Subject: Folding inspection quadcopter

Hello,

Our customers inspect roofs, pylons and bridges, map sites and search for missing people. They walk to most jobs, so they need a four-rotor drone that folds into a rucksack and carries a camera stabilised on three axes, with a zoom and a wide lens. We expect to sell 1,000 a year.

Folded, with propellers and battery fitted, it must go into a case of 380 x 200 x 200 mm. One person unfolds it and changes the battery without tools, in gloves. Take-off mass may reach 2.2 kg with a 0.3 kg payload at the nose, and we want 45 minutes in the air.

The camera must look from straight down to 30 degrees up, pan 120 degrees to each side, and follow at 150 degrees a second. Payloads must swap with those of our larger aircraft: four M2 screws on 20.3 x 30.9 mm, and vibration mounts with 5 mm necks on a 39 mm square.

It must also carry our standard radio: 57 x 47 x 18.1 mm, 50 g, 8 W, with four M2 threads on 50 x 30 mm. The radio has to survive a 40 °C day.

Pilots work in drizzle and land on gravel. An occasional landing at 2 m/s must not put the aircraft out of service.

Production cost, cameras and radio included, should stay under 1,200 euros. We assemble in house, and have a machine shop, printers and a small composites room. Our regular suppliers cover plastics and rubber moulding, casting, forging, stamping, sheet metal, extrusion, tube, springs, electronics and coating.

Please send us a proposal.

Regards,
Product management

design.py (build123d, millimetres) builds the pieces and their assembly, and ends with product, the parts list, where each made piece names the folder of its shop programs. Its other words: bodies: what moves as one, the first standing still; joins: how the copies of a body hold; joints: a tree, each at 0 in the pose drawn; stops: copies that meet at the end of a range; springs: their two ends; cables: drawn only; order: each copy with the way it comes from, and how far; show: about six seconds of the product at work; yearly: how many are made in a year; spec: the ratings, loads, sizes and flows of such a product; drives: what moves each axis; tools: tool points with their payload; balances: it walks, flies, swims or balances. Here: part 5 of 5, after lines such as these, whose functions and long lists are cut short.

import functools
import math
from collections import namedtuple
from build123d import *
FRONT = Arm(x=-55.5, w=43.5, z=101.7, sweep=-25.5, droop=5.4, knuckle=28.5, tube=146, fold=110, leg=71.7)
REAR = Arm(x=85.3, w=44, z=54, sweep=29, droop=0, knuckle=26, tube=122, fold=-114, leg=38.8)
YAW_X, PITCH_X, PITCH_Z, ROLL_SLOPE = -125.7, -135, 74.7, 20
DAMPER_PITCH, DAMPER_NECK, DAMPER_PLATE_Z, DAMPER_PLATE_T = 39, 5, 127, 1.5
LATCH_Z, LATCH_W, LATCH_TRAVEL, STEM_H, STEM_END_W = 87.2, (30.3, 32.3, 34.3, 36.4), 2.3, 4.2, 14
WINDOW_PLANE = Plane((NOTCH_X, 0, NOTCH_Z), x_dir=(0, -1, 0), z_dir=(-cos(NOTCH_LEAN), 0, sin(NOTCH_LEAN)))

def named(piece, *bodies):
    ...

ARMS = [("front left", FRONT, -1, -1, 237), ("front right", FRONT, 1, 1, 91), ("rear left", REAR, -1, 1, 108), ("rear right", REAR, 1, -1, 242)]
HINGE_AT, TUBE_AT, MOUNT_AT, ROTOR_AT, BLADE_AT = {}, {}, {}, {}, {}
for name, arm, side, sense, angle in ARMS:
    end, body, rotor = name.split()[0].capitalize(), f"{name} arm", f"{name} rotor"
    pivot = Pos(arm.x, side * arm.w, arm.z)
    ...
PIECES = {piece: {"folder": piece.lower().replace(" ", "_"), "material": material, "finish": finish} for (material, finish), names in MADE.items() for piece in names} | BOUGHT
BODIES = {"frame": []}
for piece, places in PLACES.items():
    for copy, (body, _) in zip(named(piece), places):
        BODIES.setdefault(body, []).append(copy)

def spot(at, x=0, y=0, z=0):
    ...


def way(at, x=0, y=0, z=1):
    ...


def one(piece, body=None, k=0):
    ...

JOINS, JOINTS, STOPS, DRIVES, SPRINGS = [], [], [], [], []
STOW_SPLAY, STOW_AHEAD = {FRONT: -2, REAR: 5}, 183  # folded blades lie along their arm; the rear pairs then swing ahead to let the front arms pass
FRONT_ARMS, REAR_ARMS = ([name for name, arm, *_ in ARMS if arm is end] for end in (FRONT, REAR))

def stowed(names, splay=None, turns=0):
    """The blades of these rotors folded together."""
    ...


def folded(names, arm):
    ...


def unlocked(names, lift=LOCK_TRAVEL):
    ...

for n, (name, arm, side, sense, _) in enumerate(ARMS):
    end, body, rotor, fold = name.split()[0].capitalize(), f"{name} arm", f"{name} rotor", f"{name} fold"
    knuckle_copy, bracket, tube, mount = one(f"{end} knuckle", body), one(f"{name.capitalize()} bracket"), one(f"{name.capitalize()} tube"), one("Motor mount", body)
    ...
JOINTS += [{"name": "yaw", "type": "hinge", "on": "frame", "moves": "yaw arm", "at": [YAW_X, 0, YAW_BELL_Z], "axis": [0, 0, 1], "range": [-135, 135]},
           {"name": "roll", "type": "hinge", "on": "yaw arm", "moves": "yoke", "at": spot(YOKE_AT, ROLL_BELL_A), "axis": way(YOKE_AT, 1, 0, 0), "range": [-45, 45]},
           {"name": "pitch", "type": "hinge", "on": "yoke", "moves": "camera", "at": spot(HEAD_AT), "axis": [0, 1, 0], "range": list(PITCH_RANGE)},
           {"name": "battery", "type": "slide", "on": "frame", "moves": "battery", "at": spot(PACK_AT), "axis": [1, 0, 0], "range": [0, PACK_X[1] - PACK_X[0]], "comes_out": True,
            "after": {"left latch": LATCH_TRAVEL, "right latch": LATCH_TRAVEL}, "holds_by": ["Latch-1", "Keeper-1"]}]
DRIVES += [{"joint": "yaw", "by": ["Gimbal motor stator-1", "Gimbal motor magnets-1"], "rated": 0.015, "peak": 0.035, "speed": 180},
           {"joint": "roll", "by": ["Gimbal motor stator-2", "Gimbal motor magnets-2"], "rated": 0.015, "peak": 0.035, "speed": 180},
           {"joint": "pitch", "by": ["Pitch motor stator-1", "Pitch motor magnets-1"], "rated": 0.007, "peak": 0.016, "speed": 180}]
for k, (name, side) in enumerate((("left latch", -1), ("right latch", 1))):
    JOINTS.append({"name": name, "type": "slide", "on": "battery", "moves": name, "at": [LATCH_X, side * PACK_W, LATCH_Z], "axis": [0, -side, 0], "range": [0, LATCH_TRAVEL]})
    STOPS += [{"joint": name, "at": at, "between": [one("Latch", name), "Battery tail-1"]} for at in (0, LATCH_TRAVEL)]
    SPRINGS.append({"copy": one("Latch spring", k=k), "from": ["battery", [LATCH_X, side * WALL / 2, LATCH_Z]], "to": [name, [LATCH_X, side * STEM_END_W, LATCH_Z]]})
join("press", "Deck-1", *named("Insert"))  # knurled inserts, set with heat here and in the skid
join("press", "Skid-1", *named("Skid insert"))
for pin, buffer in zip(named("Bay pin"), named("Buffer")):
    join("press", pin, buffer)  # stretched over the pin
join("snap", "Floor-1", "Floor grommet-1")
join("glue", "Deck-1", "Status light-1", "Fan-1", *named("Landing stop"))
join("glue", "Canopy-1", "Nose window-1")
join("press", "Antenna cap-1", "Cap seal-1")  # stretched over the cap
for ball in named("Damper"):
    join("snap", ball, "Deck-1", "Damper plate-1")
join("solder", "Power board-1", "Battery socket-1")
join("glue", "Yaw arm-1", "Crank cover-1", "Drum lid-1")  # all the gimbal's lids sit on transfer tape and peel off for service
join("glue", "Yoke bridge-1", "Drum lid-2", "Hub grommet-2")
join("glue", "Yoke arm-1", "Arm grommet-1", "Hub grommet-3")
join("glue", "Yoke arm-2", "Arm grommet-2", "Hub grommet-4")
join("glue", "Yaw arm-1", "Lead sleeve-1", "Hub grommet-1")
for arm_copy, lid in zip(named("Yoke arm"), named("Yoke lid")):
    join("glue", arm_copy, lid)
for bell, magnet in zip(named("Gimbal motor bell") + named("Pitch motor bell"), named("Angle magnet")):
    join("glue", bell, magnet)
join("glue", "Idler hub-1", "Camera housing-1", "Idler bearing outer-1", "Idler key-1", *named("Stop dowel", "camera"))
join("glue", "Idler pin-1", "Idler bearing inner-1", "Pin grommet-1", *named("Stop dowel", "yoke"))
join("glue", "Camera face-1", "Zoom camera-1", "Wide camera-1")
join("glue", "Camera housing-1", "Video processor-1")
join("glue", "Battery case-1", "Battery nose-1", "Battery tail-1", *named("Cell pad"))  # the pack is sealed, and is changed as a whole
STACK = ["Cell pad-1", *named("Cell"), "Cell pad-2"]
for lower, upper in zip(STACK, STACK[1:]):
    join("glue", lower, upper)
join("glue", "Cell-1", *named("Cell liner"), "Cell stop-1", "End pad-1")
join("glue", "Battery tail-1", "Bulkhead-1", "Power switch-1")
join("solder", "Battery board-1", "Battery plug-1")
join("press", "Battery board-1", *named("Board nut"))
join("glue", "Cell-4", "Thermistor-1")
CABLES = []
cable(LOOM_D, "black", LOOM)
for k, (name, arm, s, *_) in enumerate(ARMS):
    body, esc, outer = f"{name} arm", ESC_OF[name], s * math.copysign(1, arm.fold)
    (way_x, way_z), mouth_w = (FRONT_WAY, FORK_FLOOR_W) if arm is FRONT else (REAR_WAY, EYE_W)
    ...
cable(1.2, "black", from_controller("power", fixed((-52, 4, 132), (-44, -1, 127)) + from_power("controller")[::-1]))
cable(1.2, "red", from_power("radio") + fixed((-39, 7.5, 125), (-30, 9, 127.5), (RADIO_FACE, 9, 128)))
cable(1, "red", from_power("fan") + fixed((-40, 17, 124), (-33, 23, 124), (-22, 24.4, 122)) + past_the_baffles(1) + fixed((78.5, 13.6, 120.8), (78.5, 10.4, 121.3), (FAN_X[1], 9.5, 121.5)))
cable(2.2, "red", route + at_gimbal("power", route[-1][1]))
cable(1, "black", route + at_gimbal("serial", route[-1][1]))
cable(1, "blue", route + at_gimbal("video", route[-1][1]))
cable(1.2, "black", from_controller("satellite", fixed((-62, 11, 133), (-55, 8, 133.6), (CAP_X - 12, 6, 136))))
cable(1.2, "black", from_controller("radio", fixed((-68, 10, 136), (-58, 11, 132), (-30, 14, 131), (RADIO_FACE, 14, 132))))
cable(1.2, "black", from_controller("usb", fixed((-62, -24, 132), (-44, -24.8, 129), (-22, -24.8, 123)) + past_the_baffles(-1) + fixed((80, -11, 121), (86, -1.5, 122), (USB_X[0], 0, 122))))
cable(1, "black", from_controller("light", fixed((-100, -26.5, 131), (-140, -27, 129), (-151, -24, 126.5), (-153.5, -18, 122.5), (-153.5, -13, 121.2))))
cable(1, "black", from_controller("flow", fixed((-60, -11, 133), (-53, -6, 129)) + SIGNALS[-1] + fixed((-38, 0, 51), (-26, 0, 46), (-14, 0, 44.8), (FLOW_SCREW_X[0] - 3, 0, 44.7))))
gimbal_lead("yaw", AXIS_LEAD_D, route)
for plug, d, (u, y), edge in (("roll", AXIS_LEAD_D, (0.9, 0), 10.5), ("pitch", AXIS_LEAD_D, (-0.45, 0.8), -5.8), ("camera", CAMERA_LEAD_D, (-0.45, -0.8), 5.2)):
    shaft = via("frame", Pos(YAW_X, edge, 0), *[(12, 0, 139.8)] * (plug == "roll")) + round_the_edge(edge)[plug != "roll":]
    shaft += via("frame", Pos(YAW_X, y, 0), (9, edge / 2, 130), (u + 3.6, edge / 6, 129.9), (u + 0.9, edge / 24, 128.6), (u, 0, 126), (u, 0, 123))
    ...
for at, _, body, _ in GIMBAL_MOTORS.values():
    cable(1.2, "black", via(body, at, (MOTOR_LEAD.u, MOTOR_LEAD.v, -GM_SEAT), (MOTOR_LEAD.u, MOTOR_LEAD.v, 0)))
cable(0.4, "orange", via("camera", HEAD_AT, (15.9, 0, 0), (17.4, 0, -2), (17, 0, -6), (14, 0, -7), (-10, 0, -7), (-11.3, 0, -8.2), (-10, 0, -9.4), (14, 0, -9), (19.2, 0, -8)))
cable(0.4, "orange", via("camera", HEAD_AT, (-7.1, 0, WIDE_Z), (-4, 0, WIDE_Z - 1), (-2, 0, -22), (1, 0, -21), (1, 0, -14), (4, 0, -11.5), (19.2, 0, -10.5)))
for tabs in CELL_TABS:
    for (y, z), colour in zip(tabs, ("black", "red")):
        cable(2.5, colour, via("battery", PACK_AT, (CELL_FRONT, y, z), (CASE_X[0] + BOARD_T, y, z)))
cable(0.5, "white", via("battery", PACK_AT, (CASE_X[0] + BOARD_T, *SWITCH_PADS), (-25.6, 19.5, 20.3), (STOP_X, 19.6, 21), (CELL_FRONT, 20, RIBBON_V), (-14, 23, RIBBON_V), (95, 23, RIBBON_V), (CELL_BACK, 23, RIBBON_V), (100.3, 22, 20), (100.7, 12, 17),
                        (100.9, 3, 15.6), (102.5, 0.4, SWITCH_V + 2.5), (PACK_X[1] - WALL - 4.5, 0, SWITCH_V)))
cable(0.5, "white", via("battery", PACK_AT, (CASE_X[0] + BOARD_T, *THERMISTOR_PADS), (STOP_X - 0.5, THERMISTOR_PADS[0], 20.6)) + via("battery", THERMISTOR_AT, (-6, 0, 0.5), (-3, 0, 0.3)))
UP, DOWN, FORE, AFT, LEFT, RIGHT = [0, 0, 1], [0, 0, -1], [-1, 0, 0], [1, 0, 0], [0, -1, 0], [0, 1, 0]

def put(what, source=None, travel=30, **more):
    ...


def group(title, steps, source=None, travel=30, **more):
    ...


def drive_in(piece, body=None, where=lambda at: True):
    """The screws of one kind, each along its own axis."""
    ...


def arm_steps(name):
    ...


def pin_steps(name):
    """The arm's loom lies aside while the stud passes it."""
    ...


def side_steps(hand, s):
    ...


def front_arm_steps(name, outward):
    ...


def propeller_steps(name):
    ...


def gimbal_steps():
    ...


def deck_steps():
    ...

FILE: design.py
def battery_steps():
    """The tabs are soldered to the board from its open side; only then does the stack go into the case."""
    board = put("Battery board-1") + put(named("Board nut"), AFT, 3) + put("Battery plug-1", FORE, 5)
    tail = put("Battery tail-1") + put("Power switch-1", FORE, 15)
    for k, (name, inward) in enumerate((("left latch", RIGHT), ("right latch", LEFT))):
        tail += group(f"sprung {name}", put(one("Latch", name)) + put(one("Latch spring", k=k), inward, 8), FORE, 20)
    stack = put(STACK[0]) + [step for layer in STACK[1:] for step in put(layer, UP, 5)] + put("Cell liner-1", LEFT, 3) + put("Cell liner-2", RIGHT, 3) + put("Thermistor-1", UP, 3)
    stack += put("Cell stop-1", FORE, 10) + put("End pad-1", AFT, 5)
    return (put("Battery case-1") + group("cells", stack + group("pack board", board, FORE, 10), FORE, 135) + put("Battery nose-1", FORE, 12) + drive_in("Battery board screw")
            + group("pack tail", tail + put("Bulkhead-1", FORE, 8), AFT, 10))


AIRFRAME = (put("Floor-1") + put("Floor grommet-1", UP, 5) + group("skid", put("Skid-1") + put(named("Skid insert"), DOWN, 5), UP, 6) + put(named("Thermal pad"), DOWN, 3) + put(named("Controller washer"), DOWN, 3)
            + put(named("Speed controller"), DOWN, 5) + drive_in("Skid screw") + put(named("Wire clip")[:-1], DOWN, 5) + drive_in("Clip screw")
            + group("left side", side_steps("left", -1), LEFT, 25) + group("right side", side_steps("right", 1), RIGHT, 25)
            + group("member", put("Cross member-1") + put(named("Wire clip")[-1], AFT, 5) + drive_in("Loom screw"), UP, 30) + drive_in("Member screw") + drive_in("Front floor screw")
            + front_arm_steps("front left", LEFT) + front_arm_steps("front right", RIGHT)
            + [step for name in REAR_ARMS for step in group(f"{name} arm", arm_steps(name), DOWN, 20)]
            + put("Hinge plate-1", DOWN, 5) + drive_in("Plate screw") + drive_in("Rear floor screw") + [step for name in REAR_ARMS for step in pin_steps(name)]
            + group("power", put("Power board-1") + put("Battery socket-1", AFT, 5), UP, 60) + drive_in("Power board screw")
            + put(named("Bay pin"), AFT, 5) + drive_in("Bay pin screw") + put(named("Buffer"), AFT, 10)
            + put("Grille-1", FORE, 10) + drive_in("Grille screw")
            + group("belly", put("Belly cover-1") + put("Flow sensor-1", UP, 25) + drive_in("Sensor screw"), DOWN, 20) + drive_in("Front belly screw") + drive_in("Belly screw")
            + group("deck", deck_steps(), UP, 70) + drive_in("Deck screw") + drive_in("Tie screw") + drive_in("Tab screw")
            + group("gimbal", gimbal_steps(), DOWN, 20) + put(named("Spacer"), UP, 5) + put("Gimbal board-1", UP, 5) + drive_in("Gimbal screw")
            + put("Left panel-1", LEFT, 3) + put("Right panel-1", RIGHT, 3) + drive_in("Panel screw") + drive_in("Front panel screw")
            + put("Satellite receiver-1", UP, 5) + put("Antenna cap-1", UP, 35) + drive_in("Cap screw") + put("Cap seal-1", UP, 35)
            + group("canopy", put("Canopy-1") + put("Nose window-1", list(WINDOW_PLANE.z_dir), 3), UP, 60) + drive_in("Canopy screw")
            + [step for name, *_ in ARMS for step in propeller_steps(name)])
ORDER = group("battery", battery_steps()) + group("airframe", AIRFRAME, FORE, 155, aside={"Latch-1": [0, LATCH_TRAVEL, 0], "Latch-2": [0, -LATCH_TRAVEL, 0]})


FULL_THRUST = 11  # newtons from one rotor at 7000 rpm


def spun(turns):
    return {f"{name} rotor": sense * 360 * turns for name, _, _, sense, _ in ARMS}


product = {
    "name": "Nova K11 folding inspection quadcopter",
    "yearly": 1000,
    "pieces": PIECES,
    "bodies": BODIES,
    "joins": JOINS,
    "joints": JOINTS,
    "stops": STOPS,
    "springs": SPRINGS,
    "drives": DRIVES,
    "tools": [{"on": "Damper plate-1", "at": [YAW_X, 0, DAMPER_PLATE_Z], "payload_kg": 0.3}],
    "balances": True,
    "cables": CABLES,
    "order": ORDER,
    "show": [{"move": spun(3) | {"yaw": 70, "pitch": -40, "roll": -25}, "seconds": 1.2, "steady": True},
             {"move": spun(7) | {"yaw": -90, "pitch": -90, "roll": 25}, "seconds": 1.5, "steady": True},
             {"move": spun(10) | {"yaw": 0, "pitch": 0, "roll": 0}, "seconds": 1.2, "steady": True},
             {"move": stowed(FRONT_ARMS + REAR_ARMS, turns=10) | unlocked(REAR_ARMS), "seconds": 0.6},
             {"move": folded(REAR_ARMS, REAR), "seconds": 0.7},
             {"move": stowed(REAR_ARMS, STOW_AHEAD, 10) | unlocked(REAR_ARMS, 0) | unlocked(FRONT_ARMS), "seconds": 0.4},
             {"move": folded(FRONT_ARMS, FRONT), "seconds": 0.8},
             {"move": unlocked(FRONT_ARMS, 0), "seconds": 0.2}],
    "spec": {"size": [None, None, 175], "grams": 1730, "volts": 14.8, "watts": 240, "run_hours": 0.75,
             "loads": [{"on": one("Motor mount", f"{name} arm"), "newtons": FULL_THRUST, "way": way(ROTOR_AT[name]), "at": spot(ROTOR_AT[name])} for name in (FRONT_ARMS[0], REAR_ARMS[0])]},
}
